We sell bicycles and accessories to home riders, and want our own indoor trainer that takes the place of the rear wheel and carries the cassette itself.
Riders will use it daily in flats and spare rooms, with a training app.

1. Fit frames with 130 and 135 mm quick-release dropouts (10 mm slots, 5 mm skewer) and with 12 x 142 and 12 x 148 mm through axles. Hold the axle 330 to 350 mm above the floor.
2. Take 11-speed road cassettes with an 11-tooth smallest sprocket: nine-spline HG pattern, 34.5 mm across, lockring thread 30.5 mm x 24 to the inch.
3. Carry riders up to 110 kg. Allow 1,000 N down on the axle, all on one end when they rock, with no lasting bend. With that load it must not tip under 200 N sideways at axle height.
4. Stand a 40 N m sprint at the cassette. After coasting, take up drive within 15 degrees.
5. Roll on smoothly between pedal strokes: at least 800 J stored at 90 pedal rpm in 50/14 gearing.
6. Let the app set the resistance. At that cadence and gearing, hold 500 W for five minutes and 300 W for two hours in a 25 °C room.
7. Show power within 5%.
8. Run from our stock mains adapter: 12 V, 5 A, 5.5 x 2.1 mm plug.
9. Make no more than 65 dB(A) at 1 m at 200 W.
10. Keep sweat and dust out of the freewheel.
11. Stay within 550 mm wide, 550 mm long and 520 mm high, and 19 kg.
12. We plan 10,000 a year, at a works cost of 190 euros or less without the mains adapter.

---

**What the rider asks of it**

At 90 pedal rpm in 50/14 the cassette turns at 90 x 50/14 = 321 rpm, or 33.7 rad/s. Most of the layout follows from that low speed and the 800 J.

A flywheel straight on the axle would need 2 x 800/33.7² = 1.41 kg m². The axle is about 336 mm up and the height limit is 520 mm, so the wheel's radius can't pass 184 mm. Even with all its mass at that radius it would weigh 42 kg. It has to be geared up.

Gears would put the noise target at risk, so I use one ribbed belt. At 4:1 the rim would still need about 7 kg. At 8:1 about 2 kg does, and one stage can reach that. The large pulley is 237 mm across and the small one 28 mm. With the belt's cord about 2.7 mm outside the rib tips on the large pulley and 1 mm outside the crests on the small one, the radii are 121.2 and 15 mm, a ratio of 8.1. The flywheel then runs at 2,600 rpm, or 272 rad/s.

The flywheel is 240 mm across and 28 mm wide, with a 212 mm bore. Its rim alone weighs 2.0 kg and has 0.0253 kg m², so it stores 0.5 x 0.0253 x 272² = 940 J.

**A brake with nothing to wear**

A friction pad wears and squeals. Permanent magnets moved by a motor need a carriage, a gearbox and a position sensor. The cost target points to an electromagnet that uses the flywheel's own iron rim as its rotor: currents induced in the rim oppose the motion, and no copper ring or moving carriage is needed. The flywheel is therefore ductile iron, sand-cast as a cup, then turned and balanced with its shaft.

Inside the cup sit seven 2 mm steel laminations with six poles, 0.6 mm from the rim. Each pole carries 123 turns of 1.12 mm wire. The six coils in series come to 1.63 ohm cold and about 2.2 ohm at 110 °C, so 5 A needs 11 V and the stock adapter can drive it. I rate the brake at 600 W, which is 600/272 = 2.2 N m at the flywheel, and expect it to take about 4 A.

The heat ends up in the rim. Nine windows in the flywheel's web leave spokes that fan air over the coils, and 48 holes in the left plate let the air in. Without the rim guard I estimate 6.3 W/K of cooling, so 300 W puts the rim near 73 °C in a 25 °C room; the guard makes it somewhat hotter.

A shunt on the board measures coil current and a Hall sensor times the flywheel; power is worked out from the two. A thermistor on one coil lets the firmware cut back when it gets hot.

**An axle held from one side**

The cassette and belt must come off the right, so the axle stands out from the frame. With the load about 107 mm from the frame's middle, a single 4 mm plate would see 1,000 N x 88 mm on a neck 60 mm wide, about 550 MPa, which mild steel can't bear. Two such plates 34 mm apart take it as a push and a pull. They are S235, cut and bent, with flanges turned out to the feet. A cast frame would need a large tool for the same job.

The axle's flange bears on the right plate. A nut outside the left plate draws plate, sleeve and plate together at 60 N m. The axle is quenched and tempered 42CrMo4 with a 12.2 mm bore for a through axle. Its seat is 20 mm under the hub and 17 mm under the freehub. Outside the frame, bending is highest where the 17 mm seat begins: 1,000 N x 57 mm / 354 mm³ = 161 MPa.

The bare ends are 130 mm apart. Turned aluminium adapters plug into them for each frame. Apart from the 3.5 mm that fills a through-axle frame's right pocket, the extra width for 135, 142 and 148 goes on the left, so the cassette keeps its place beside the right dropout.

The feet are 65 x 20 x 4 mm tube, 390 mm long at the rear and 470 mm at the front. The front one is shifted 35 mm to the right, because the load hangs out on that side. With 1,000 N on the right end, the line between the right pads' centres lies 97 mm further out, so tipping takes 1,000 x 97/336 = 289 N sideways. Folding feet would add hinges and cost, and the size limit doesn't ask for them.

**Freewheel and belt**

The freehub is investment-cast 16MnCr5, then machined, hardened and ground. Its splines stop 1.5 mm short of the end, so an 11-tooth sprocket with blind keyways presses on the other sprockets and not on the splines.

Three pawls work in a ring of 30 teeth. That gives 12 degrees of take-up, and since 30 divides by three, all pawls land together. At 40 N m each carries 40,000/(3 x 20.25) = 660 N. The ring is hardened steel screwed into a forged aluminium hub, so only the ring has to be hard. A rubber lip closes the gap between freehub and hub.

A 40 N m sprint pulls the belt with 40/0.121 = 330 N. The belt wraps 281 degrees of the large pulley, enough for a plain rim if the slack strand keeps 330/(e^(0.3 x 4.9) - 1) = 100 N at a friction of 0.3. Such a rim is simpler to die-cast and turn than a grooved one. The small pulley is grooved and guides the belt. On its own it would get only 111 degrees of wrap; an idler on the back of the slack strand raises that to 175. The idler's bracket slides on slots: a screw sets the tension and two more lock it.

**Making and joining it at 10,000 a year**

That volume pays for die-casting the large pulley and the bearing carrier, moulding the cover and coil insulators, and stamping the laminations and idler brackets. These need draft and even walls, or rounded corners and holes clear of the bends. Frame spacers, axle nut and end cap are cold-headed and finished by machining. Axle and shaft are turned, and their seats ground. The rim guard is slotted steel strip, rolled and welded into a hoop. Bearings, belt, key, screws, rivet nuts, magnet and sensors are bought in standard sizes.

Assembly starts from the right plate: carrier with bearings, wound stator, balanced flywheel, sensor, small pulley. Then come spacers, axle, sleeve, rim guard, left plate and nut, and the feet. A chamfered ring goes on against the axle's flange, then the hub with its pulley, the freehub and the end cap. Idler, belt, board and cover close the right side.

**Check against the brief**

1. Frames: met; 130 mm between the bare faces, adapters for each frame, axle at 336 mm.
2. Cassette: met with nine splines 34.5 mm across and a thread of 30.5 mm x 24 to the inch. The plain nose is to be tried with an 11-tooth cassette.
3. Load: the axle is met; it sees 161 MPa outside the frame and at most about 380 MPa, clamping included, at the thread inside it, and its steel yields at 650 MPa or more. Tipping is met at 289 N. With both loads on, about 1.4 kN lifts the rear foot's left bolt, and I estimate that a 3 mm tube wall would see 210 MPa against a yield of 235. That is thin, so the feet have a 4 mm wall, which brings its bending stress to about 210 x (3/4)² = 118 MPa. Their bolts are 16 mm long, as 20 mm ones would touch the tube's floor before they clamp. The frame's strength is to be tested. So is the axle's fatigue life: with a 0.3 mm fillet by the flange, the most that the bearing's corner clears, I estimate a factor of only 1.4. A break there would drop the rider, so the fillet is 1.5 mm, and a chamfered ring keeps the bearing clear of it. By my estimate the notch then raises the stress 1.7 times instead of 2.2, and the factor becomes about 1.4 x 2.2/1.7 = 1.8. That is for the flange only; the thread inside the frame, at 380 MPa, needs its own fatigue sum before release.
4. Sprint: to be tested. On the 11-tooth sprocket the chain pulls 1.77 kN, and each of the two outer freehub bearings takes 1.77 x 41.5/28.5/2 = 1.3 kN, about its static rating. That leaves no margin, and larger ones would thin the axle inside a standard freehub. It stays open: the outer pair must get a higher static rating or a third bearing beside it. Take-up: met, 12 degrees.
5. Stored energy: met, 940 J from the rim alone.
6. Resistance: to be tested. The board's circuit and its link to the app aren't in the model yet, and have to be designed first. I estimate 640 W with hot coils and a low supply, and about 530 W without a time limit if the rim guard cost no cooling. A harder sprint speeds the flywheel up instead of being held.
7. Power within 5%: to be tested after calibration, since it is inferred and not measured at the cassette.
8. Adapter: the coils suit it; the rated 600 W takes about 4² x 2.2 = 35 W of its 60 W, and 5 A needs 11 V at 110 °C. The board's own draw is still to be added.
9. Noise: to be tested.
10. Sweat and dust: lip seal fitted; to be tested.
11. Size: met, 470 x 494 x 458 mm. Mass: estimated at 18.3 kg, to be weighed.
12. Cost: not costed; the 190 euros stay open until parts and assembly are priced. The iron rim as rotor, the single belt stage, the bent plates and the fixed feet serve it.

The rim gets hot, and a closed housing would choke its cooling. Left open, it would need a warning on the product, but that won't stop a child's hand. A steel hoop with 4 mm slits therefore closes the gap between the plates all round the rim, underside included, 3 mm away from it. Its tabs sit in slots in both plates, and a tongue on each plate covers the rim's side below the arch. The guard costs some cooling, so the brake's two long holds are to be tested with it on. It gets warm itself, and still needs a warning. How warm is to be measured in those holds; if it can burn a child's hand, the guard or the brake's limit must change.

The belt's run onto the large pulley is open, and a warning won't keep a child's hand out of that either. The drive cover must reach up over it. The belt meets the pulley about 11 mm behind the right plate's edge, so the cover needs a back of its own there. That back, and how the cover goes on past the pulley, have to be worked out.

I have yet to put the longer cover into the model that follows, and it can't be released without it.

design.py (build123d, millimetres) builds the pieces and their assembly, and ends with product, the parts list, where each made piece names the folder of its shop programs. Its other words: bodies: what moves as one, the first standing still; joins: how the copies of a body hold; joints: a tree, each at 0 in the pose drawn; holds_by: the pair that keeps a setting, or hand, or load; flexible: thin and springy; stops: copies that meet at the end of a range; couples: gears, screws, belts and cables; followers: pushed along until they touch; springs: their two ends; cables: drawn only; order: each copy with the way it comes from, and how far; show: about six seconds of the product at work; set: formed after fitting; beside: lies by the product; bends: pressed aside as the other moves; in_place: wound, tied or threaded where it sits; carries: the load of its use; yearly: how many are made in a year; spec: the ratings, loads, sizes and flows of such a product; tolerances: datums, sizes and fits that matter, by piece. Part 1 of 2:

FILE: design.py
"""Direct-drive bicycle trainer: a freewheel and a ribbed belt turn a flywheel with an eddy-current brake in its rim."""
from math import acos, atan2, degrees, radians, tan

from build123d import *


# Places on the side plates are (forward, up). A name that ends in _X is a place across the trainer.
AXLE = Vector(213, 336)
SHAFT = Vector(232, 150)
IDLER = Vector(249, 191)
SPACERS = [(76, 122), (400, 112)]
CLEAR, SUNK_HEAD = {4: 4.5, 5: 5.5, 8: 9}, {4: 9, 5: 11.2}  # ISO 273 holes, ISO 10642 heads
CORE_M5, TAP_ROOM = 4.2, 2.5  # tap drill, and how far it goes past the thread
PITCH_M3, PITCH_M4, PITCH_M5 = 0.5, 0.7, 0.8
BREAK, LEAD_IN = 0.3, 0.7  # chamfers on edges, and at threads and press fits
SEAT_FIT, HOUSING_FIT, FLY_FIT, KNURL_FIT = 0.01, 0.015, 0.03, 0.09  # on the diameter
PILOT_PLAY, SNUG, SLIP, MOULDED_PLAY = 0.05, 0.1, 0.2, 0.4

# Feet
TUBE_W, TUBE_H, TUBE_WALL, TUBE_R = 65, 20, 4, 6
REAR_FOOT, FRONT_FOOT, FRONT_SHIFT, BASE = 390, 470, 35, 488
FEET = [(REAR_FOOT, 0, TUBE_W / 2), (FRONT_FOOT, FRONT_SHIFT, BASE - TUBE_W / 2)]  # length, x, y
BOLT_X, BOLT_STAGGER = 35, 17.5
RIVNUT_D, RIVNUT_HEAD, RIVNUT_L, RIVNUT_THREAD = 11, 12, 14, 9  # M8 rivet nut as set
PAD_L, PAD_W, PAD_H, PAD_R, PAD_INSET = 44, 64, 5, 3, 23
PEG_D, PEG_PITCH, PEG_BARB, PEG_NOSE = 6, 30, 0.6, 4
BUNG_L, BUNG_WALL, BUNG_GRIP = 10, 2.5, 0.5
FOOT_TOP = PAD_H + TUBE_H

# Frame
PLATE_T, PLATE_GAP, CROWN_R = 4, 34, 30
INNER_X = PLATE_GAP / 2
OUTER_X = INNER_X + PLATE_T
SILL = FOOT_TOP + 2 * PLATE_T  # where the bend ends
FLANGE_W, FLANGE_L, FLANGE_R, FLANGE_NOSE, TOE = 29, 156, 13, 3, 2
ARCH, TONGUE_W = 12, 130  # the tongue covers the side of the flywheel's rim below the arch
SPACER_D, SPACER_THREAD = 12, 10
SLEEVE_D, FLARE_R, FLARE_LAND = 34, 3, 1

# Sealed ball bearings: bore, outside, width
HUB_BEARING = (20, 32, 7)  # 6804
FREEHUB_BEARING = (17, 26, 5)  # 6803; two share the pull on the small sprockets
SHAFT_BEARING = (12, 28, 8)  # 6001 with C3 clearance, as both rings are pressed
IDLER_BEARING = (8, 22, 7)  # 608
LAND = 3  # a housing's shoulder is this much under its seat
FLOAT = 0.4  # the second bearing goes in until it meets the spacer, and stays this far off the shoulder

# Axle, of quenched and tempered bar, for 130 mm dropouts; its bore passes a 12 mm through axle
DROPOUTS, AXLE_BORE = 130, 12.2
NUT_D, NUT_H, NUT_FACE, NUT_LAND = 36, 5, 25, 0.5
SHANK_HOLE, NUT_BARREL, NUT_THREAD, NUT_THREAD_L, NUT_GRIP = 22, 30, 18, 20, 18  # M18 x 1
NUT_SOCKET, NUT_WEB = 7, 8  # where the hexagon and the web end, under the head
COLLAR_D, COLLAR_FLATS, COLLAR_T, ABUTMENT_T = 31, 27, 3, 2
FLANGE_FILLET, FLANGE_RING_D, FLANGE_RING_BEVEL = 1.5, 26, 1.6  # the ring keeps the bearing clear of the fillet
HUB_ABUTMENT, ABUTMENT_D = 23, 20  # what bears on the inner rings in the hub and in the freehub
TAPER_L, TAPER_R, STEP_L, STEP_ROOM = 3, 4, 7, 4.5  # the blend between the two seats, and the spacer over it
CAP_D, CAP_FLATS, CAP_FLAT_L = 19, 17, 4
CAP_L, CAP_THREAD, CAP_THREAD_L, CAP_CORE_L, CAP_GRIP = 15, 16, 10.5, 12.3, 10  # M16 x 1
CAP_PILOT, RUN_OUT_D, RUN_OUT = 2.5, 14.6, 1.6  # the cap's counterbore, and the relief behind the axle's thread
SHIELD_D, SHIELD_T = 25, 2.5  # the cap's dust shield
END_GAP = 0.5
LEFT_X = -OUTER_X - NUT_H
RIGHT_X = LEFT_X + DROPOUTS
CAP_X = RIGHT_X - CAP_L
HUB_SEAT, AXLE_D, SEAT_TO = HUB_BEARING[0] - SEAT_FIT, FREEHUB_BEARING[0] - SEAT_FIT, CAP_X + 1

# Dropout adapters come loose with the trainer, and plug into a recess at each end; the bicycle's own skewer or axle clamps them.
# Left and right: quick release 130 + 130 or 135 + 130; 12 mm through axle 142 + right or 148 + right.
RECESS_D, RECESS, PILOT_L = 14.2, CAP_L - CAP_GRIP, 4.5
STUB_D, STUB_L, SKEWER_BORE, PLUG_L = 10, 5, 5.2, 18  # for 10 mm dropout slots and a 5 mm skewer
POCKET = 3.5  # how far a 12 x 142 or 12 x 148 hub reaches into each dropout
ADAPTER_PLACES = [Pos(x, BASE + y) for y in (25, 50) for x in (-10, 15, 40)]  # on the floor

# Hub and large pulley
HUB_D, HUB_L = 52, 33
SPIGOT_D, HUB_FLANGE_D, HUB_FLANGE_T, HUB_PCD, HUB_HOLES = 40, 72, 7.5, 61, 6
WHEEL_D, WHEEL_W, BELT_X = 237, 20, 35.5
RIM_T, WEB_T = 3, 3.5  # a closed web, which no finger can pass
RIB_T, RIB_H, RIB_RINGS, CAST_DRAFT = 3, 5, (80, 156), 3
HUB_X = OUTER_X + COLLAR_T + ABUTMENT_T
SPIGOT_L = BELT_X + WEB_T / 2 - HUB_X

# Freehub: HG spline for 11-speed road cassettes, lockring thread 30.5 x 24 to the inch
SPLINES, SPLINE_D, SPLINE_ROOT, SPLINE_L, SPLINE_GAP, INDEX_GAP = 9, 34.5, 32.2, 36.75, 6.6, 8.6
SPLINE_NOSE = 1.5  # HG-C: the splines stop short of the end, as the keyways of an 11-tooth sprocket are blind
LOCK_THREAD, LOCK_PITCH, LOCK_L = 30.5, 25.4 / 24, 9
DRUM_D, DRUM_L, SPLINE_RELIEF = 38, 16, 1.6
RATCHET_D, RATCHET_W, RATCHET_NOSE_D, RATCHET_NOSE = 46, 9, 44.5, 2  # M46 x 1, which pedalling tightens
TEETH, TOOTH_ROOT, TOOTH_TIP, TOOTH_LEAD = 30, 42, 39, 2.2  # the lead-in folds the pawls
SEAL_D, SEAL_ROOM, SEAL_SEAT, SEAL_W, SEAL_FIT, LIP_T, LIP_GRIP = 48, 4, 36, 3, 0.4, 0.8, 0.6
PAWLS, PAWL_W, PAWL_T, PAWL_AT, PAWL_REACH, SOCKET_D, PAWL_PLAY = 3, 4, 2.5, 16.2, 20, 4, 0.15
SOCKET_LIP, NECK_R = 0.9, 1  # the lip closes over the heel, and stops the pawl just beyond the teeth's roots
RING_WIRE, RING_SEAT, RING_GAP, RING_LAND, RING_GROOVE = 0.8, 33, 5, 1, 0.9  # the wire ring that keeps the pawls in
SPRING_D, SPRING_WIRE, SPRING_COILS, SPRING_FREE, SPRING_FIT = 2.2, 0.2, 4, 4.3, 3
SPRING_AT, SPRING_HOLE = 4.5, 2.4
PAWL_Z = RING_LAND + RING_GROOVE + SNUG
FREEHUB_GROOVES = [(RING_SEAT, RING_LAND, RING_GROOVE), (SEAL_SEAT, RATCHET_W, SEAL_W), (SPLINE_ROOT - SLIP, DRUM_L, SPLINE_RELIEF)]
RATCHET_X = HUB_X + HUB_L - SEAL_ROOM - RATCHET_W
FREEHUB_X, FREEHUB_L = RATCHET_X + END_GAP, DRUM_L + SPLINE_L
HUB_SPACER = RATCHET_X - HUB_X - 2 * HUB_BEARING[2]
FREEHUB_SEATS_X = (RATCHET_X + STEP_L, CAP_X - 2 * FREEHUB_BEARING[2], CAP_X - FREEHUB_BEARING[2])
FREEHUB_SPACER = FREEHUB_SEATS_X[1] - FREEHUB_SEATS_X[0] - FREEHUB_BEARING[2]

# Belt: seven ribs of ISO 9982 section PJ
RIBS, RIB_PITCH, GROOVE_ANGLE, GROOVE_DEPTH, GROOVE_FLAT = 7, 2.34, 40, 2, 0.5
BELT_RIB, BELT_BACK = 1.7, 1.8  # below and above the small pulley's crests
BELT_SQUEEZE = 0.15  # how far its tension presses the rubber in
BELT_W = RIBS * RIB_PITCH
RIB_PLACES = [(k - (RIBS - 1) / 2) * RIB_PITCH for k in range(RIBS)]

# Flywheel and its shaft
FLY_D, FLY_W, FLY_EDGE = 240, 28, 1
FLY_BORE, FLY_WEB, FLY_HUB_D, FLY_HUB_L, FLY_FILLET = 212, 4.5, 36, 10, 3
RELIEF_D, RELIEF = 90, 0.5  # the web is turned on both sides for balance, from this cast relief outward
GUARD_D, GUARD_T, GUARD_SLITS, SLIT_W, SLIT_L = 249, 1.5, 96, 4, 26  # the hoop round the rim
GUARD_TABS, GUARD_TAB_L, TAB_SLOT_W, TAB_SLOT_L = 3, 10, 2, 10.4
VANES, WINDOW_W, WINDOW_L, WINDOW_AT = 9, 20, 52, 74  # the spokes between the web's windows fan air through the brake
VENT_D, VENT_RINGS = 8, [(20, 10), (32, 16), (44, 22)]  # the air's way in through the left plate: radius, holes
BALANCE_D, BALANCE_DEPTH = 8, 2  # the balancer deepens these holes until wheel and shaft together meet ISO 21940 G6.3
SHAFT_HEAD_D, SHAFT_HEAD_L, SHAFT_L, SHAFT_THREAD = 16, 11, 53.5, 11
SHOULDER_D, SHOULDER_T, SHOULDER_SUNK, KNURL_L = 24, 2, 1, 3
KEY_W, KEY_L, KEY_DEPTH, KEYWAY_W, KEYWAY_DEPTH = 4, 10, 2.5, 4.05, 1.8  # DIN 6885
PINION_D, PINION_LIP, PINION_L, PINION_BOSS, PINION_GRIP, PINION_RECESS = 28, 30, 21, 2, 16, 18
WASHER = (5.3, 15, 2)  # DIN 7349
CARRIER_D, CARRIER_HOLE, CARRIER_L, CARRIER_FLANGE_D, CARRIER_WEB, CARRIER_BOSS, CARRIER_PCD = 36, 36.3, 27, 72, 3.5, 12, 56
MAGNET_D, MAGNET_H, PICKUP_R = 5, 2, 60
SENSOR_D, SENSOR_L, SENSOR_GAP, GROMMET_D, GROMMET_AT = 8, 35, 2, 10, (-76, 6)
FLY_X = -FLY_W / 2
CARRIER_X = FLY_X + SHAFT_HEAD_L
PINION_X = CARRIER_X + CARRIER_L
KEY_X = PINION_X + PINION_GRIP / 2
MAGNET_X, SENSOR_X = FLY_X + FLY_WEB - MAGNET_H, FLY_X + FLY_WEB + SENSOR_GAP
SHAFT_SPACER = CARRIER_L - 2 * SHAFT_BEARING[2]
SHAFT_SEAT, SHAFT_NOSE = SHAFT_BEARING[0] + SEAT_FIT / 2, SHAFT_BEARING[0] - 3 * SEAT_FIT  # k5 under the bearings

# Brake: six coils in series, wound left and right in turn, each of three layers of 41 turns of 1.12 mm wire.
# The board holds their current: at 2,600 rpm about 4 A absorbs the rated 600 W, and 12 V drives the full 5 A even through hot coils.
VOLTS, AMPS, COIL_OHMS = 12, 5, 1.63
THERMISTOR = (8, 2, 4)  # lies on a coil, near the rim
POLES, AIR_GAP, YOKE_D, POLE_W, SHOE_W, SHOE_AT, LEAVES, LEAF_T, LEAF_R = 6, 0.6, 88, 40, 48, 98, 7, 2, 1.5
COIL_L, COIL_T, BOBBIN_T, CHEEK_T, CHEEK_H, MOULD_DRAFT = 49, 3.6, 1, 1.2, 4, 0.6
STACK, BOBBIN_W = LEAVES * LEAF_T, POLE_W + MOULDED_PLAY + 2 * BOBBIN_T
COIL_AT = SHOE_AT - LEAF_T - CHEEK_T - COIL_L / 2
POLE_ANGLES = [210 + k * 360 / POLES for k in range(POLES)]

# Idler, which takes belts of 874 to 900 mm; lengths run forward from its stud
ROLLER_D, ROLLER_W, ROLLER_LAND = 44, 19, 2
BRACKET_T, BRACKET_W, BRACKET_FROM, BRACKET_TO, ANCHOR_FROM, ANCHOR_TO = 4, 26, -10, 70.5, 35, 59
LOCK_AT, LOCK_SPAN, TAKE_UP, LET_OFF, ADJUSTER_H, TAB_H = 41.5, 13, 7, 12.5, 17, 24
BACK_OFF = 12.8  # the adjusting screw can back out until its head meets the cover
STUD_COLLAR_D, STUD_RIVET_D, STUD_END, CLIP_D, CLIP_T, CLIP_GROOVE = 12, 10, 1.5, 6, 0.7, 0.8  # DIN 6799 groove
LOCK_SCREWS = [Vector(LOCK_AT, way * LOCK_SPAN / 2) for way in (-1, 1)]
IDLER_SEATS_X = (BELT_X - ROLLER_LAND / 2 - IDLER_BEARING[2], BELT_X + ROLLER_LAND / 2)
CLIP_X = IDLER_SEATS_X[1] + IDLER_BEARING[2] + SLIP

# Cover, measured from the flywheel's shaft
COVER_HALF = [(18, -58), (106, 16), (106, 79), (100, 85)]
COVER_H, COVER_WALL, COVER_BEVEL, COVER_DRAFT = 29, 2.5, 5, 3
MOUTH_FROM, MOUTH_TO, MOUTH_DEPTH = -97, 66, 8  # the way in for pulley and belt
COVER_POSTS = [(66, 8), (-35, 52)]
BAY, BAY_WALL = [(-28, -70), (-28, 1), (-87, 70), (-120, 76), (-120, -70)], 1.2  # shuts board and leads off from the belt
POST_D, DRAIN_W, DRAIN_H = 11.5, 10, 6
LIMITER_HEAD, LIMITER_HEAD_H, LIMITER_D = 11, 2, 7  # steel sleeves that take the screws' force
JACK_D, JACK_X, JACK_AXIS = 11, 29.5, 6.5  # for a 5.5 x 2.1 barrel plug
BOARD_AT = Vector(-102, 48)

# Board, measured forward and down from the socket
BOARD_OUTLINE = [(0, -16), (18, -16), (71, 46), (71, 72), (51, 72), (0, 29)]
BOARD_HOLES, BOARD_HOLE_D, BOARD_T = [(5, -11), (5, 14), (64, 47.5)], 3.2, 1.6
PILLAR_FLATS, PILLAR_THREAD, LAMP, LAMP_D = 5.5, 7, (57, 39), 4
COIL_PLUG, SENSOR_PLUG, HEAT_PLUG = (38, 23.5), (43, 59), (47, 39)
PLUG_PINS, COIL_PINS, COIL_PLUG_L, COIL_PLUG_H = 2.5, 3.96, 15, 4.5  # JST XH, and JST VH lying down
BOARD_X = JACK_X + JACK_AXIS + BOARD_T
PILLAR_L = BOARD_X - BOARD_T - OUTER_X

FLIP = Rot(X=180)
BOTH = (Rot(), FLIP)
ON_BASE = (Align.CENTER, Align.CENTER, Align.MIN)


def polar(radius, angle):
    return Vector(radius, 0).rotate(Axis.Z, angle)


def tangent(a, ra, b, rb):
    """The ends of the line that touches two circles on its left side; a negative radius puts it on the right."""
    way = b - a
    angle = degrees(atan2(way.Y, way.X) + acos((ra - rb) / way.length))
    return a + polar(ra, angle), b + polar(rb, angle)


def in_cover(at):
    """Where a point of the board lies in the cover."""
    return BOARD_AT + (at[0], -at[1])


SENSOR, GROMMET = SHAFT - (PICKUP_R, 0), SHAFT + GROMMET_AT
PILLARS = [SHAFT + in_cover(at) for at in BOARD_HOLES]
VENTS = [SHAFT + polar(radius, k * 360 / count) for radius, count in VENT_RINGS for k in range(count)]
BALANCE_HOLES = [polar((FLY_D + FLY_BORE) / 4, angle) for angle in (90, 210, 330)]
STATOR_SCREWS = [polar(CARRIER_PCD / 2, angle) for angle in (0, 120, 240)]
HUB_SCREWS = [polar(HUB_PCD / 2, k * 360 / HUB_HOLES) for k in range(HUB_HOLES)]
PAWL_ANGLES = [k * 360 / PAWLS for k in range(PAWLS)]
PAWL_NECK, PAWL_TIP = tangent(Vector(0, PAWL_AT), PAWL_T / 2, polar(TOOTH_ROOT / 2, 90 - PAWL_REACH), 0)
PAWL_PLANE = Plane((0, PAWL_AT), x_dir=PAWL_TIP - PAWL_NECK)
PAWL_SEATS = [Pos(Z=PAWL_Z) * Rot(Z=angle) * PAWL_PLANE.location for angle in PAWL_ANGLES]
SPRING_SEATS = [seat * Pos(SPRING_AT, -PAWL_T / 2 - SPRING_FIT, PAWL_W / 2) * Rot(X=-90) for seat in PAWL_SEATS]


def rounds(start, *steps, mode=Mode.ADD):
    """Revolves a stepped round about Z from start; each step is (diameter, where it ends)."""
    with BuildSketch(Plane.XZ) as half:
        for d, end in steps:
            with Locations((d / 4, (start + end) / 2)):
                Rectangle(d / 2, end - start)
            start = end
    revolve(half.sketch, Axis.Z, mode=mode)


def rims(part, *places):
    """The circular edges about Z at these (diameter, height)."""
    return [edge for edge in part.edges().filter_by(GeomType.CIRCLE) for d, z in places
            if abs(edge.radius - d / 2) + (edge.arc_center - Vector(0, 0, z)).length < 1e-4]


def holes(d, *places):
    """Holes right through, along Z."""
    with Locations(*places):
        Hole(d / 2)


def post(d, bottom, top, draft, mode=Mode.ADD):
    """A round that is d across at its bottom and widens upward."""
    with Locations((0, 0, bottom)):
        Cone(d / 2, d / 2 + (top - bottom) * tan(radians(draft)), top - bottom, align=ON_BASE, mode=mode)


def socket(key, top, depth):
    with BuildSketch(Plane.XY.offset(top)) as hexagon:
        RegularPolygon(key / 2, 6, major_radius=False)
    extrude(hexagon.sketch, -depth, mode=Mode.SUBTRACT)


def flats(across, top, depth):
    """Two flats for a spanner."""
    with BuildSketch(Plane.XY.offset(top)) as sides, GridLocations(2 * across, 0, 2, 1):
        Rectangle(across, across)
    extrude(sides.sketch, -depth, mode=Mode.SUBTRACT)


def blind_m5(mouth, thread):
    """A tapped hole down Z, which ends in the drill's point."""
    floor = mouth - thread - TAP_ROOM
    rounds(floor, (CORE_M5, mouth - thread), (5, mouth), mode=Mode.SUBTRACT)
    with Locations(Pos(Z=floor) * FLIP):
        Cone(CORE_M5 / 2, 0, 0.3 * CORE_M5, align=ON_BASE, mode=Mode.SUBTRACT)


def bearing_seats(part, bearing, start, land_from, land_to, end):
    """Bores a seat from each end, with a shoulder between them."""
    seat = bearing[1] - HOUSING_FIT
    rounds(start, (seat, land_from), (bearing[1] - LAND, land_to), (seat, end), mode=Mode.SUBTRACT)
    chamfer(rims(part, (seat, start), (seat, end)), BREAK)


def vee(depth):
    """Half the width of a belt groove, so far below the crests."""
    return GROOVE_FLAT / 2 + (GROOVE_DEPTH - depth) * tan(radians(GROOVE_ANGLE / 2))


def foot_bolts(shift):
    return [(way * BOLT_X - shift, way * BOLT_STAGGER) for way in (-1, 1)]


def foot_pegs(length):
    return [(way * (length / 2 - PAD_INSET), row * PEG_PITCH / 2) for way in (-1, 1) for row in (-1, 1)]


def foot(length, shift):
    with BuildPart() as tube:
        with BuildSketch(Plane.YZ), Locations((0, TUBE_H / 2)):
            RectangleRounded(TUBE_W, TUBE_H, TUBE_R)
            RectangleRounded(TUBE_W - 2 * TUBE_WALL, TUBE_H - 2 * TUBE_WALL, TUBE_R - TUBE_WALL, mode=Mode.SUBTRACT)
        extrude(amount=length / 2, both=True)
        with Locations((0, 0, TUBE_H)), Locations(*foot_bolts(shift)):
            CounterSinkHole(RIVNUT_D / 2, RIVNUT_HEAD / 2, TUBE_H / 2, 90)
        with Locations(*foot_pegs(length)):
            Hole(PEG_D / 2, TUBE_H / 2)
    return tube.part


def make_rear_foot():
    return foot(REAR_FOOT, 0)


def make_front_foot():
    return foot(FRONT_FOOT, FRONT_SHIFT)


def make_floor_pad():
    with BuildPart() as pad:
        with BuildSketch():
            RectangleRounded(PAD_L, PAD_W, PAD_R)
        extrude(amount=-PAD_H, taper=CAST_DRAFT)
        with GridLocations(0, PEG_PITCH, 1, 2):
            Cylinder(PEG_D / 2, TUBE_WALL, align=ON_BASE)
            with Locations((0, 0, TUBE_WALL)):
                Cone(PEG_D / 2 + PEG_BARB, PEG_D / 2 - 2 * PEG_BARB, PEG_NOSE, align=ON_BASE)
    return pad.part


def make_tube_bung():
    inset = TUBE_WALL - BUNG_GRIP
    with BuildPart() as bung:
        with BuildSketch():
            RectangleRounded(TUBE_W - 2 * inset, TUBE_H - 2 * inset, TUBE_R - inset)
        extrude(amount=BUNG_L, taper=CAST_DRAFT)
        with BuildSketch(Plane.XY.offset(BUNG_L)):
            RectangleRounded(TUBE_W - 2 * (inset + BUNG_WALL), TUBE_H - 2 * (inset + BUNG_WALL), 1)
        extrude(amount=BUNG_WALL - BUNG_L, taper=1, mode=Mode.SUBTRACT)
    return bung.part

def plate_web():
    """The upright part of a side plate, with the holes that both plates have."""
    rear = tangent(Vector(TOE, SILL), 0, AXLE, CROWN_R)
    front = tangent(AXLE, CROWN_R, Vector(BASE - TOE, SILL), 0)
    with BuildSketch() as web:
        with BuildLine():
            Polyline(*front, *rear)
            RadiusArc(rear[1], front[0], CROWN_R)
        make_face()
        with Locations((BASE / 2, SILL)):
            SlotOverall(BASE - 2 * FLANGE_L, 2 * ARCH, mode=Mode.SUBTRACT)
        with Locations((SHAFT.X, FOOT_TOP)):
            Rectangle(TONGUE_W, SILL + 2 * ARCH - FOOT_TOP, align=(Align.CENTER, Align.MIN))
        with Locations(SHAFT), PolarLocations((GUARD_D - GUARD_T) / 2, GUARD_TABS, 90):
            Rectangle(TAB_SLOT_W, TAB_SLOT_L, mode=Mode.SUBTRACT)
        with Locations(AXLE):
            Circle(SHANK_HOLE / 2, mode=Mode.SUBTRACT)
        with Locations(*SPACERS):
            Circle(CLEAR[5] / 2, mode=Mode.SUBTRACT)
    return web.sketch


def plate_flanges():
    """The flat of both flanges, which reach from the bend toward -Y."""
    reach = FLANGE_W - 2 * PLATE_T
    with BuildSketch() as flanges:
        Polygon((TOE, 0), (-FLANGE_NOSE, -FLANGE_NOSE - TOE), (-FLANGE_NOSE, -reach), (FLANGE_L, -reach), (FLANGE_L, 0), align=None)
        fillet(flanges.vertices().group_by(Axis.Y)[1], FLANGE_R / 2)
        fillet(flanges.vertices().group_by(Axis.Y)[0], FLANGE_R)
        mirror(about=Plane.YZ.offset(BASE / 2))
    return flanges.sketch


def plate_bends():
    with BuildPart() as bends:
        with BuildSketch(Plane.YZ.offset(TOE)):  # the bend ends square
            Circle(2 * PLATE_T)
            Circle(PLATE_T, mode=Mode.SUBTRACT)
            Rectangle(3 * PLATE_T, 3 * PLATE_T, align=Align.MAX, mode=Mode.INTERSECT)
        extrude(amount=FLANGE_L - TOE)
        mirror(about=Plane.YZ.offset(BASE / 2))
    return bends.part

def side_plate(way):
    """A plate whose flanges turn to the right (1) or to the left (-1)."""
    with BuildPart() as plate:
        extrude(plate_web(), PLATE_T, dir=(0, 0, 1))
        add(Pos(0, SILL, 2 * PLATE_T) * plate_bends())
        extrude(Pos(0, FOOT_TOP, 2 * PLATE_T) * Rot(X=-90) * plate_flanges(), PLATE_T, dir=(0, 1, 0))
        holes(CLEAR[8], *[Pos(at) * Rot(X=90) for at in flange_holes(way)])
        with Locations(*[(*at, PLATE_T) for at in SPACERS]):
            CounterSinkHole(CLEAR[5] / 2, SUNK_HEAD[5] / 2, counter_sink_angle=90)
        if way < 0:
            mirror(about=Plane.XY, mode=Mode.REPLACE)
    return plate.part


def flange_holes(way):
    return [(y + way * BOLT_STAGGER, FOOT_TOP, BOLT_X - INNER_X) for _, _, y in FEET]


def plate_threads():
    """The tapped holes of the right plate: place, diameter, pitch."""
    screws = [IDLER + at for at in LOCK_SCREWS] + [SHAFT + at for at in COVER_POSTS]
    return [*[(at, 3, PITCH_M3) for at in PILLARS], *[(at, 4, PITCH_M4) for at in screws],
            *[(SHAFT + at, 5, PITCH_M5) for at in STATOR_SCREWS], (SENSOR, SENSOR_D, 1)]


def make_left_plate():
    blank = side_plate(-1)
    with BuildPart() as plate:
        add(blank)
        holes(VENT_D, *VENTS)
    return plate.part


def make_right_plate():
    blank = side_plate(1)
    with BuildPart() as plate:
        add(blank)
        holes(CARRIER_HOLE, SHAFT)
        holes(GROMMET_D, GROMMET)
        for at, d, _ in plate_threads():
            holes(d, at)
    return plate.part


def make_frame_spacer():
    with BuildPart() as spacer:
        rounds(0, (SPACER_D, PLATE_GAP))
        chamfer(spacer.edges().filter_by(GeomType.CIRCLE), BREAK)
        blind_m5(PLATE_GAP, SPACER_THREAD)
        mirror(about=Plane.XY.offset(PLATE_GAP / 2), mode=Mode.INTERSECT)
    return spacer.part


def make_axle_sleeve():
    with BuildPart() as sleeve:
        with BuildSketch(Plane.XZ):
            Rectangle(SLEEVE_D / 2 + FLARE_R, PLATE_GAP, align=Align.MIN)
            with Locations((SLEEVE_D / 2 + FLARE_R, PLATE_GAP / 2)):
                SlotOverall(PLATE_GAP - 2 * FLARE_LAND, 2 * FLARE_R, rotation=90, mode=Mode.SUBTRACT)
        revolve()
        holes(SHANK_HOLE, (0, 0))
    return sleeve.part


def make_axle():
    """Its origin lies midway between the plates."""
    start, end = NUT_BARREL - NUT_GRIP - OUTER_X, CAP_X + CAP_GRIP
    shank, shank_from = SHANK_HOLE - SNUG, NUT_BARREL - OUTER_X + 3
    with BuildPart() as axle:
        rounds(start, (NUT_THREAD, shank_from), (shank, OUTER_X), (COLLAR_D, OUTER_X + COLLAR_T),
               (HUB_SEAT, FREEHUB_X), (AXLE_D, SEAT_TO), (RUN_OUT_D, SEAT_TO + RUN_OUT), (CAP_THREAD, end))
        with BuildSketch(Plane.XZ) as blend:
            Polygon((0, FREEHUB_X), (HUB_SEAT / 2, FREEHUB_X), (AXLE_D / 2, FREEHUB_X + TAPER_L),
                    (AXLE_D / 2, CAP_X), (0, CAP_X), align=None)
            fillet(blend.vertices().group_by(Axis.Y)[1], TAPER_R)
        revolve()
        fillet(rims(axle, (HUB_SEAT, OUTER_X + COLLAR_T)), FLANGE_FILLET)
        chamfer(rims(axle, (NUT_THREAD, start), (shank, shank_from), (CAP_THREAD, end)), LEAD_IN)
        chamfer(rims(axle, (COLLAR_D, OUTER_X), (COLLAR_D, OUTER_X + COLLAR_T), (AXLE_D, SEAT_TO)), BREAK)
        flats(COLLAR_FLATS, OUTER_X + COLLAR_T, COLLAR_T)
        holes(AXLE_BORE, (0, 0))
    return axle.part


def make_axle_nut():
    with BuildPart() as nut:
        with BuildSketch(Plane.XZ):
            with BuildLine():
                crown, skirt = (NUT_FACE / 2, -NUT_H), (NUT_D / 2, -NUT_LAND)
                Polyline(skirt, (NUT_D / 2, 0), (0, 0), (0, -NUT_H), crown)
                RadiusArc(crown, skirt, -2 * NUT_H)
            make_face()
        revolve()
        rounds(0, (SHANK_HOLE - SNUG, NUT_BARREL))
        rounds(-NUT_H, (RECESS_D, RECESS - NUT_H), (AXLE_BORE, NUT_WEB), (NUT_THREAD - 1, NUT_BARREL - NUT_THREAD_L),
               (NUT_THREAD, NUT_BARREL), mode=Mode.SUBTRACT)
        chamfer(rims(nut, (SHANK_HOLE - SNUG, NUT_BARREL)), BREAK)
        socket(AXLE_BORE, NUT_SOCKET, NUT_SOCKET + NUT_H)  # for a 12 mm hex key
    return nut.part


def make_end_cap():
    with BuildPart() as cap:
        rounds(0, (ABUTMENT_D, END_GAP), (SHIELD_D, END_GAP + SHIELD_T), (CAP_D, CAP_L))
        chamfer(rims(cap, (CAP_D, CAP_L)), BREAK)
        rounds(0, (FREEHUB_BEARING[0] + SLIP, CAP_PILOT), (CAP_THREAD, CAP_THREAD_L), (CAP_THREAD - 1, CAP_CORE_L),
               (RECESS_D, CAP_L), mode=Mode.SUBTRACT)
        flats(CAP_FLATS, CAP_L, CAP_FLAT_L)
    return cap.part


def skewer_adapter(dropouts):
    """A stub for a quick-release dropout, on a plug that reaches into the axle's bore."""
    face, stub, pilot, plug = STUB_L + dropouts - DROPOUTS, STUB_D - SNUG, RECESS_D - SNUG, AXLE_BORE - SNUG
    with BuildPart() as adapter:
        rounds(0, (stub, face), (pilot, face + PILOT_L), (plug, face + PLUG_L))
        if dropouts > DROPOUTS:
            rounds(STUB_L, (CAP_D, face))
        chamfer(rims(adapter, (stub, 0), (CAP_D, STUB_L), (CAP_D, face), (pilot, face + PILOT_L), (plug, face + PLUG_L)), BREAK)
        holes(SKEWER_BORE, (0, 0))
    return adapter.part


def through_axle_adapter(width):
    with BuildPart() as adapter:
        rounds(0, (CAP_D, width), (RECESS_D - SNUG, width + PILOT_L))
        chamfer(rims(adapter, (CAP_D, 0), (CAP_D, width), (RECESS_D - SNUG, width + PILOT_L)), BREAK)
        holes(AXLE_BORE, (0, 0))
    return adapter.part


def make_dropout_adapter_130():
    return skewer_adapter(130)


def make_dropout_adapter_135():
    return skewer_adapter(135)


def make_dropout_adapter_142():
    return through_axle_adapter(142 - DROPOUTS - POCKET)


def make_dropout_adapter_148():
    return through_axle_adapter(148 - DROPOUTS - POCKET)


def make_dropout_adapter_right():
    return through_axle_adapter(POCKET)


def ring(bore, outside, length):
    with BuildPart() as tube:
        rounds(0, (outside, length))
        holes(bore, (0, 0))
    return tube.part


def make_hub_spacer():
    return ring(HUB_BEARING[0] + SLIP, HUB_ABUTMENT, HUB_SPACER)


def make_flange_ring():
    """It bears on the axle's flange outside the fillet, and on the inner ring of the first hub bearing."""
    bore = HUB_BEARING[0] + SLIP
    with BuildPart() as washer:
        rounds(0, (FLANGE_RING_D, ABUTMENT_T - END_GAP), (HUB_ABUTMENT, ABUTMENT_T))
        holes(bore, (0, 0))
        chamfer(rims(washer, (bore, 0)), FLANGE_RING_BEVEL)
    return washer.part


def make_step_spacer():
    with BuildPart() as spacer:
        rounds(0, (HUB_ABUTMENT, STEP_L - END_GAP), (ABUTMENT_D, STEP_L))
        rounds(0, (HUB_BEARING[0] + SLIP, STEP_ROOM), (FREEHUB_BEARING[0] + SLIP, STEP_L), mode=Mode.SUBTRACT)
    return spacer.part


def make_freehub_spacer():
    return ring(FREEHUB_BEARING[0] + SLIP, ABUTMENT_D, FREEHUB_SPACER)


def make_shaft_spacer():
    return ring(SHAFT_BEARING[0] + SLIP, SHAFT_HEAD_D, SHAFT_SPACER)


def make_hub():
    spigot, flange_to, floor = SPIGOT_D - PILOT_PLAY, SPIGOT_L + HUB_FLANGE_T, RATCHET_X - HUB_X
    with BuildPart() as hub:
        rounds(0, (spigot, SPIGOT_L), (HUB_FLANGE_D, flange_to), (HUB_D, HUB_L))
        chamfer(rims(hub, (spigot, 0), (HUB_FLANGE_D, SPIGOT_L), (HUB_FLANGE_D, flange_to), (HUB_D, HUB_L)), LEAD_IN)
        rounds(floor, (RATCHET_D - 1, floor + RATCHET_NOSE / 2), (RATCHET_D, HUB_L - SEAL_ROOM), (SEAL_D, HUB_L), mode=Mode.SUBTRACT)
        chamfer(rims(hub, (SEAL_D, HUB_L)), BREAK)
        bearing_seats(hub, HUB_BEARING, 0, HUB_BEARING[2], floor - HUB_BEARING[2] - FLOAT, floor)
        holes(5, *HUB_SCREWS)  # M5
    return hub.part


def make_large_pulley():
    inside, lean = WHEEL_D / 2 - RIM_T, WHEEL_W / 2 * tan(radians(CAST_DRAFT))
    with BuildPart() as wheel:
        with BuildSketch(Plane.XZ) as half:
            Rectangle(inside, WEB_T / 2, align=Align.MIN)
            Polygon((inside - lean, 0), (WHEEL_D / 2, 0), (WHEEL_D / 2, WHEEL_W / 2), (inside, WHEEL_W / 2), align=None)
            with Locations(*[(d / 2, (WEB_T + RIB_H) / 2) for d in RIB_RINGS]):
                Trapezoid(RIB_T, RIB_H, 90 - CAST_DRAFT)
            fillet([v for v in half.vertices().group_by(Axis.Y)[1] if v.X > 1], 1)
        revolve()
        mirror(about=Plane.XY)
        chamfer(rims(wheel, (WHEEL_D, -WHEEL_W / 2), (WHEEL_D, WHEEL_W / 2)), BREAK)
        holes(CLEAR[5], *HUB_SCREWS)
        holes(SPIGOT_D, (0, 0))
    return wheel.part


def ratchet_teeth():
    """The ring's inner outline: each tooth has a radial flank that drives, and a ramp that the pawls ride over."""
    return [polar(d / 2, 90 - PAWL_REACH + k * 360 / TEETH) for k in range(TEETH) for d in (TOOTH_TIP, TOOTH_ROOT)]


def make_ratchet_ring():
    with BuildPart() as ratchet:
        rounds(0, (RATCHET_NOSE_D, RATCHET_NOSE), (RATCHET_D, RATCHET_W))
        post(RATCHET_NOSE_D, RATCHET_NOSE - (RATCHET_D - RATCHET_NOSE_D) / 2, RATCHET_NOSE, 45)
        post(TOOTH_TIP - 2, RATCHET_W - TOOTH_LEAD - 1, RATCHET_W, 45, Mode.SUBTRACT)
        with BuildSketch():
            Polygon(*ratchet_teeth(), align=None)
        extrude(amount=RATCHET_W, mode=Mode.SUBTRACT)
    return ratchet.part


def spline_section():
    with BuildSketch() as section:
        Circle(SPLINE_D / 2)
        with PolarLocations(SPLINE_D / 2, SPLINES):
            Rectangle(SPLINE_GAP, SPLINE_GAP, mode=Mode.SUBTRACT)
        with Locations((SPLINE_D / 2, (INDEX_GAP - SPLINE_GAP) / 2)):
            Rectangle(SPLINE_GAP, INDEX_GAP, mode=Mode.SUBTRACT)
        Circle(SPLINE_ROOT / 2)
    return section.sketch


def make_freehub_body():
    land_from = FREEHUB_SEATS_X[0] + FREEHUB_BEARING[2] - FREEHUB_X
    with BuildPart() as body:
        rounds(0, (DRUM_D, DRUM_L), (SPLINE_D, FREEHUB_L - SPLINE_NOSE), (SPLINE_ROOT, FREEHUB_L))
        chamfer(rims(body, (DRUM_D, DRUM_L)), LEAD_IN)
        chamfer(rims(body, (SPLINE_D, FREEHUB_L - SPLINE_NOSE)), BREAK)
        with BuildSketch(Plane.XY.offset(DRUM_L)):
            Circle(DRUM_D / 2)
            add(spline_section(), mode=Mode.SUBTRACT)
        extrude(amount=SPLINE_L - SPLINE_NOSE, mode=Mode.SUBTRACT)
        for root, start, width in FREEHUB_GROOVES:
            add(Pos(Z=start) * ring(root, SEAL_D, width), mode=Mode.SUBTRACT)
        rounds(FREEHUB_L - LOCK_L, (LOCK_THREAD, FREEHUB_L), mode=Mode.SUBTRACT)
        bearing_seats(body, FREEHUB_BEARING, 0, land_from, land_from + FREEHUB_SPACER - FLOAT, FREEHUB_L - LOCK_L)
        with BuildSketch(), PolarLocations(0, PAWLS), Locations((0, PAWL_AT)):
            Circle(SOCKET_D / 2)
            with Locations((SOCKET_LIP, -PAWL_T / 2 - PAWL_PLAY)):
                Rectangle(DRUM_D / 2, 2 * SOCKET_D, align=Align.MIN)
        extrude(amount=PAWL_Z + PAWL_W + SLIP, mode=Mode.SUBTRACT)
        with Locations(*SPRING_SEATS):
            Cylinder(SPRING_HOLE / 2, SPRING_FIT, align=ON_BASE, mode=Mode.SUBTRACT)
    return body.part


def make_pawl():
    """Its origin is the middle of the heel, and its tip lies flat on a tooth's flank."""
    tip, axis = PAWL_PLANE.to_local_coords(PAWL_TIP), PAWL_PLANE.to_local_coords(Vector())
    chin = tip + (axis - tip) * (PAWL_T / (tip.Y - axis.Y))
    with BuildPart() as pawl:
        with BuildSketch() as outline:
            Polygon((0, PAWL_T / 2), (0, -PAWL_T / 2), chin, tip, align=None)
            fillet(outline.vertices().sort_by(Axis.X)[-2:], BREAK)
            Circle((SOCKET_D - PAWL_PLAY) / 2)
            fillet(outline.vertices().sort_by(Axis.X)[:2], NECK_R)
        extrude(amount=PAWL_W)
    return pawl.part


def make_pawl_ring():
    with BuildPart() as hoop:
        with BuildSketch(Plane.XZ), Locations(((RING_SEAT + RING_WIRE) / 2, 0)):
            Circle(RING_WIRE / 2)
        revolve(revolution_arc=360 - RING_GAP)
    return hoop.part


def make_freehub_seal():
    """It sits in the freehub's groove and comes off with it; its lip runs in the hub's mouth."""
    bore, back, lip = (SEAL_SEAT - SEAL_FIT) / 2, DRUM_D / 2 + 1, (SEAL_D + LIP_GRIP) / 2
    with BuildPart() as seal:
        with BuildSketch(Plane.XZ):
            Polygon((bore, 0), (back + 1, 0), (lip, SEAL_W - LIP_T), (lip, SEAL_W), (lip - LIP_T, SEAL_W),
                    (back + LIP_T, 1), (back, 1), (back - SLIP, SEAL_W), (bore, SEAL_W), align=None)
        revolve()
    return seal.part


def make_pawl_spring():
    return ring(SPRING_D - 2 * SPRING_WIRE, SPRING_D, SPRING_FIT)


def flywheel_windows():
    with BuildSketch(mode=Mode.PRIVATE) as windows, PolarLocations(WINDOW_AT, VANES, 90 + 180 / VANES):
        SlotOverall(WINDOW_L, WINDOW_W)
    return windows.sketch


def make_flywheel():
    with BuildPart() as wheel:
        rounds(0, (FLY_D, FLY_W))
        rounds(FLY_WEB - RELIEF, (RELIEF_D, FLY_WEB), (FLY_BORE, FLY_W), mode=Mode.SUBTRACT)
        rounds(0, (FLY_HUB_D, FLY_HUB_L))
        fillet(rims(wheel, (FLY_BORE, FLY_WEB), (FLY_HUB_D, FLY_WEB - RELIEF)), FLY_FILLET)
        chamfer(rims(wheel, (FLY_D, 0), (FLY_D, FLY_W), (FLY_BORE, FLY_W)), FLY_EDGE)
        rounds(0, (SHOULDER_D + 1, SHOULDER_SUNK), (SHAFT_HEAD_D, FLY_HUB_L), mode=Mode.SUBTRACT)
        chamfer(rims(wheel, (SHAFT_HEAD_D, SHOULDER_SUNK)), LEAD_IN)
        extrude(flywheel_windows(), FLY_WEB, mode=Mode.SUBTRACT)
        with Locations((0, PICKUP_R, FLY_WEB)):
            Hole((MAGNET_D + SLIP) / 2, MAGNET_H)
        with Locations(*BALANCE_HOLES):
            Hole(BALANCE_D / 2, BALANCE_DEPTH)
    return wheel.part

def make_rim_guard():
    """A slotted hoop round the flywheel, whose tabs sit in both side plates."""
    with BuildSketch() as beside_tabs:
        Circle(GUARD_D)
        with PolarLocations(GUARD_D, GUARD_TABS, 90):
            Rectangle(1.5 * GUARD_D, GUARD_TAB_L, mode=Mode.SUBTRACT)
    with BuildPart() as guard:
        add(ring(GUARD_D - 2 * GUARD_T, GUARD_D, 2 * OUTER_X))
        for start in (0, OUTER_X + INNER_X):
            extrude(Pos(Z=start) * beside_tabs.sketch, PLATE_T, dir=(0, 0, 1), mode=Mode.SUBTRACT)
        with Locations((0, 0, OUTER_X)), PolarLocations(GUARD_D / 2, GUARD_SLITS):
            Box(4 * GUARD_T, SLIT_W, SLIT_L, mode=Mode.SUBTRACT)
    return guard.part


def make_flywheel_shaft():
    """The wheel is centred by a ground press seat, squared by the shoulder and driven by the knurl between them."""
    knurl, head = SHAFT_HEAD_D + KNURL_FIT, SHAFT_HEAD_D + FLY_FIT
    with BuildPart() as shaft:
        rounds(SHOULDER_SUNK - SHOULDER_T, (SHOULDER_D, SHOULDER_SUNK), (knurl, SHOULDER_SUNK + KNURL_L), (head, SHAFT_HEAD_L),
               (SHAFT_SEAT, PINION_X - FLY_X - END_GAP), (SHAFT_NOSE, SHAFT_L))
        chamfer(rims(shaft, (SHOULDER_D, SHOULDER_SUNK - SHOULDER_T), (head, SHAFT_HEAD_L)), BREAK)
        chamfer(rims(shaft, (SHAFT_NOSE, SHAFT_L)), LEAD_IN)
        blind_m5(SHAFT_L, SHAFT_THREAD)
        with BuildSketch(Plane.YZ.offset(SHAFT_BEARING[0] / 2 - KEY_DEPTH)), Locations((0, KEY_X - FLY_X)):
            SlotOverall(KEY_L, KEY_W, rotation=90)
        extrude(amount=KEY_W, mode=Mode.SUBTRACT)
    return shaft.part


def make_small_pulley():
    middle, crest, bore = BELT_X - PINION_X, PINION_D / 2, SHAFT_BEARING[0]
    track = BELT_W / 2 + SLIP
    with BuildPart() as pulley:
        rounds(0, (SHAFT_HEAD_D + 1, PINION_BOSS), (PINION_LIP, middle - track), (PINION_D, middle + track), (PINION_LIP, PINION_L))
        with BuildSketch(Plane.XZ), Locations(*[(crest - GROOVE_DEPTH / 2, middle + at) for at in RIB_PLACES]):
            Trapezoid(2 * vee(0), GROOVE_DEPTH, 90 - GROOVE_ANGLE / 2, rotation=90)
        revolve(mode=Mode.SUBTRACT)
        rounds(0, (bore, PINION_GRIP), (PINION_RECESS, PINION_L), mode=Mode.SUBTRACT)
        Box(bore / 2 + KEYWAY_DEPTH, KEYWAY_W, PINION_GRIP, align=(Align.MIN, Align.CENTER, Align.MIN), mode=Mode.SUBTRACT)
    return pulley.part

def make_bearing_carrier():
    barrel, plate_face = CARRIER_D - SLIP, INNER_X - CARRIER_X
    neck, back = CARRIER_D + 1.2, plate_face - CARRIER_WEB
    with BuildPart() as carrier:
        rounds(0, (barrel, STACK), (neck, back), (CARRIER_FLANGE_D, plate_face), (barrel, CARRIER_L))
        chamfer(rims(carrier, (barrel, 0), (barrel, CARRIER_L)), BREAK)
        with BuildSketch(Plane.XY.offset(plate_face)), Locations(*STATOR_SCREWS):
            Circle(CARRIER_BOSS / 2)
        extrude(amount=STACK - plate_face, taper=CAST_DRAFT)
        post(neck, STACK, back, CAST_DRAFT / 2)
        fillet([edge for edge in carrier.edges().filter_by_position(Axis.Z, back - 0.01, back + 0.01) if edge.radius < neck * 0.6], 1)
        holes(CLEAR[5], *STATOR_SCREWS)
        bearing_seats(carrier, SHAFT_BEARING, 0, SHAFT_BEARING[2], CARRIER_L - SHAFT_BEARING[2] - FLOAT, CARRIER_L)
    return carrier.part


def make_stator_lamination():
    with BuildPart() as leaf:
        with BuildSketch() as star:
            with PolarLocations(SHOE_AT, POLES, POLE_ANGLES[0]):
                Rectangle(SHOE_AT, POLE_W, align=(Align.MAX, Align.CENTER))
                Rectangle(POLE_W, SHOE_W, align=(Align.MIN, Align.CENTER))
            Circle(YOKE_D / 2)
            Circle(FLY_BORE / 2 - AIR_GAP, mode=Mode.INTERSECT)
            fillet([v for v in star.vertices() if abs(v.Y) > 1], LEAF_R)
        extrude(amount=LEAF_T)
        holes(CARRIER_D, (0, 0))
        holes(CLEAR[5], *STATOR_SCREWS)
    return leaf.part


def make_coil_insulator():
    """Half a bobbin, along X; two close round a pole."""
    high = STACK / 2 + BOBBIN_T
    with BuildPart() as half:
        with BuildSketch(Plane.XY.offset(SLIP)):
            Rectangle(COIL_L + CHEEK_T, BOBBIN_W)
        extrude(amount=high - SLIP, taper=MOULD_DRAFT)
        fillet(half.edges().filter_by(Axis.X).group_by(Axis.Z)[-1], BOBBIN_T)
        with BuildSketch(Plane.XY.offset(SLIP)), GridLocations(COIL_L + CHEEK_T, 0, 2, 1):
            Rectangle(CHEEK_T, BOBBIN_W + 2 * CHEEK_H)
        extrude(amount=high + CHEEK_H - SLIP, taper=MOULD_DRAFT)
        add(insulator_channel(), mode=Mode.SUBTRACT)
    return half.part


def insulator_channel():
    with BuildPart() as channel:
        with BuildSketch(Plane.YZ):
            Trapezoid(POLE_W + MOULDED_PLAY, STACK / 2, 90 - MOULD_DRAFT, align=(Align.CENTER, Align.MIN))
        extrude(amount=COIL_L, both=True)
    return channel.part


def angle_strip(start, end, height):
    """A strip along X whose far end is bent up."""
    inside = end - BRACKET_T
    with BuildPart() as strip:
        with BuildSketch(Plane.XZ) as section:
            Polygon((start, 0), (end, 0), (end, height), (inside, height), (inside, BRACKET_T), (start, BRACKET_T), align=None)
            fillet(section.vertices().sort_by_distance((end, 0))[0], 2 * BRACKET_T)
            fillet(section.vertices().sort_by_distance((inside, BRACKET_T))[0], BRACKET_T)
        extrude(amount=BRACKET_W / 2, both=True)
        fillet(strip.edges().filter_by(Axis.Z).group_by(Axis.X)[0] + strip.edges().filter_by(Axis.X).group_by(Axis.Z)[-1], BRACKET_T)
    return strip.part


def make_idler_bracket():
    with BuildPart() as bracket:
        add(angle_strip(BRACKET_FROM, BRACKET_TO, TAB_H))
        with Locations(FLIP):
            CounterSinkHole(IDLER_BEARING[0] / 2, STUD_RIVET_D / 2, counter_sink_angle=90)
        with BuildSketch(), Locations(*LOCK_SCREWS), Locations(((TAKE_UP - LET_OFF) / 2, 0)):
            SlotOverall(TAKE_UP + LET_OFF + 4, CLEAR[4])
        extrude(amount=BRACKET_T, mode=Mode.SUBTRACT)
        holes(CLEAR[4], Pos(Z=ADJUSTER_H) * Rot(Y=90))
    return bracket.part


def make_idler_anchor():
    with BuildPart() as anchor:
        add(angle_strip(ANCHOR_FROM, ANCHOR_TO, TAB_H - BRACKET_T))
        holes(CLEAR[4], *LOCK_SCREWS)
        holes(4, Pos(ANCHOR_TO, 0, ADJUSTER_H - BRACKET_T) * Rot(Y=90))  # M4
    return anchor.part


def make_idler_stud():
    tail, seat, groove = IDLER_BEARING[0], IDLER_BEARING[0] - SEAT_FIT, CLIP_X - OUTER_X
    end = groove + CLIP_GROOVE + STUD_END
    with BuildPart() as stud:
        rounds(0, (tail, BRACKET_T), (STUD_COLLAR_D, IDLER_SEATS_X[0] - OUTER_X), (seat, groove),
               (CLIP_D, groove + CLIP_GROOVE), (seat, end))
        chamfer(rims(stud, (seat, end)), BREAK)
        Cone(STUD_RIVET_D / 2, tail / 2, (STUD_RIVET_D - tail) / 2, align=ON_BASE)  # riveted flush
    return stud.part


def make_idler_roller():
    with BuildPart() as roller:
        rounds(0, (ROLLER_D, ROLLER_W))
        chamfer(roller.edges().filter_by(GeomType.CIRCLE), BREAK)
        bearing_seats(roller, IDLER_BEARING, 0, (ROLLER_W - ROLLER_LAND) / 2, (ROLLER_W + ROLLER_LAND) / 2, ROLLER_W)
    return roller.part


def cover_form(wall):
    """The cover's outer body, or with a wall the room inside it."""
    with BuildPart() as form:
        with BuildSketch():
            Polygon(*COVER_HALF, *[(-y, z) for y, z in COVER_HALF[::-1]], align=None)
            if wall:
                offset(amount=-wall, kind=Kind.INTERSECTION)
        extrude(amount=COVER_H - wall, taper=COVER_DRAFT)
        chamfer(form.edges().group_by(Axis.Z)[-1], COVER_BEVEL - 0.6 * wall)
    return form.part


def bay_wall():
    with BuildPart() as wall:
        with BuildSketch():
            Polygon(*BAY, align=None)
            offset(amount=BAY_WALL, kind=Kind.INTERSECTION)
        extrude(amount=COVER_H, taper=-MOULD_DRAFT)
        with BuildSketch():
            Polygon(*BAY, align=None)
        extrude(amount=COVER_H + 1, taper=MOULD_DRAFT, mode=Mode.SUBTRACT)
    return wall.part


def make_drive_cover():
    ceiling = COVER_H - COVER_WALL
    with BuildPart() as cover:
        add(cover_form(0))
        add(cover_form(COVER_WALL) - bay_wall(), mode=Mode.SUBTRACT)
        with BuildSketch(), Locations((MOUTH_FROM, COVER_HALF[-1][1] - MOUTH_DEPTH)):
            Rectangle(MOUTH_TO - MOUTH_FROM, 2 * MOUTH_DEPTH, align=Align.MIN)
        extrude(amount=COVER_H, taper=-1, mode=Mode.SUBTRACT)
        with BuildSketch(), Locations((0, COVER_HALF[0][1])):
            Rectangle(DRAIN_W, DRAIN_W)
        extrude(amount=DRAIN_H, taper=2 * COVER_DRAFT, mode=Mode.SUBTRACT)
        with Locations(*COVER_POSTS):
            post(POST_D, 0, ceiling, MOULD_DRAFT)
        fillet(cover.edges().filter_by(GeomType.CIRCLE).group_by(Axis.Z)[-1], 0.8)
        with Locations(*COVER_POSTS):
            post(LIMITER_D + MOULDED_PLAY, 0, COVER_H, MOULD_DRAFT, Mode.SUBTRACT)
        holes(LAMP_D, in_cover(LAMP))
        with Locations(Pos(BOARD_AT.X, BOARD_AT.Y, JACK_X - OUTER_X) * Rot(Y=90)):
            Hole(JACK_D / 2, 2 * COVER_WALL)
    return cover.part


def make_cover_sleeve():
    top = COVER_H + LIMITER_HEAD_H
    with BuildPart() as sleeve:
        rounds(0, (LIMITER_D, COVER_H), (LIMITER_HEAD, top))
        chamfer(rims(sleeve, (LIMITER_D, 0), (LIMITER_HEAD, top)), BREAK)
        with Locations((0, 0, top)):
            CounterSinkHole(CLEAR[4] / 2, SUNK_HEAD[4] / 2, counter_sink_angle=90)
    return sleeve.part


def make_control_board():
    with BuildPart() as board:
        with BuildSketch():
            Polygon(*BOARD_OUTLINE, align=None)
        extrude(amount=BOARD_T)
        holes(BOARD_HOLE_D, *BOARD_HOLES)
    return board.part


# Bought parts

def belt_path():
    """The belt's effective line: clockwise round the large pulley, behind the idler and round the small pulley."""
    large, small = (AXLE, WHEEL_D / 2 + BELT_RIB - BELT_SQUEEZE), (SHAFT, PINION_D / 2 - BELT_SQUEEZE)
    back = (IDLER, BELT_SQUEEZE - ROLLER_D / 2 - BELT_BACK)
    strands = [tangent(*large, *back), tangent(*back, *small), tangent(*small, *large)]
    with BuildLine() as path:
        for (start, end), (onward, _) in zip(strands, strands[1:] + strands[:1]):
            Line(start, end)
            TangentArc(end, onward, tangent=end - start)
    return path.wire()


def make_belt():
    path = belt_path()
    with BuildPart() as belt:
        with BuildSketch(Plane(path @ 0, x_dir=(0, 0, -1), z_dir=path % 0)):
            with Locations((0, (BELT_BACK + SLIP) / 2)):
                Rectangle(BELT_W, BELT_BACK - SLIP)
            with Locations(*[(at, (SLIP - BELT_RIB) / 2) for at in RIB_PLACES]):
                Trapezoid(2 * vee(-SLIP), BELT_RIB + SLIP, 90 - GROOVE_ANGLE / 2, rotation=180)
        sweep(path=path)
    return belt.part


def make_coil():
    high = STACK + 2 * BOBBIN_T
    with BuildPart() as coil:
        with BuildSketch(Plane.YZ):
            RectangleRounded(BOBBIN_W + 2 * COIL_T, high + 2 * COIL_T, BOBBIN_T + COIL_T)
            RectangleRounded(BOBBIN_W, high, BOBBIN_T, mode=Mode.SUBTRACT)
        extrude(amount=COIL_L / 2, both=True)
    return coil.part


def make_bearing(bore, outside, width):
    """The inner and the outer ring."""
    race = bore + 0.32 * (outside - bore)
    rings = []
    for small, large, seat in ((bore, race, bore), (race + 2 * SLIP, outside, outside)):
        with BuildPart() as one:
            add(ring(small, large, width))
            chamfer(rims(one, (seat, 0), (seat, width)), BREAK)
        rings.append(one.part)
    return rings


def make_screw(d, length, head_d, head_h, key, edge):
    """A socket screw; edge is the radius that rounds its head."""
    with BuildPart() as screw:
        rounds(-length, (d, 0), (head_d, head_h))
        fillet(rims(screw, (head_d, head_h)), edge)
        chamfer(rims(screw, (d, -length)), 0.6)
        socket(key, head_h, 0.6 * head_h)
    return screw.part
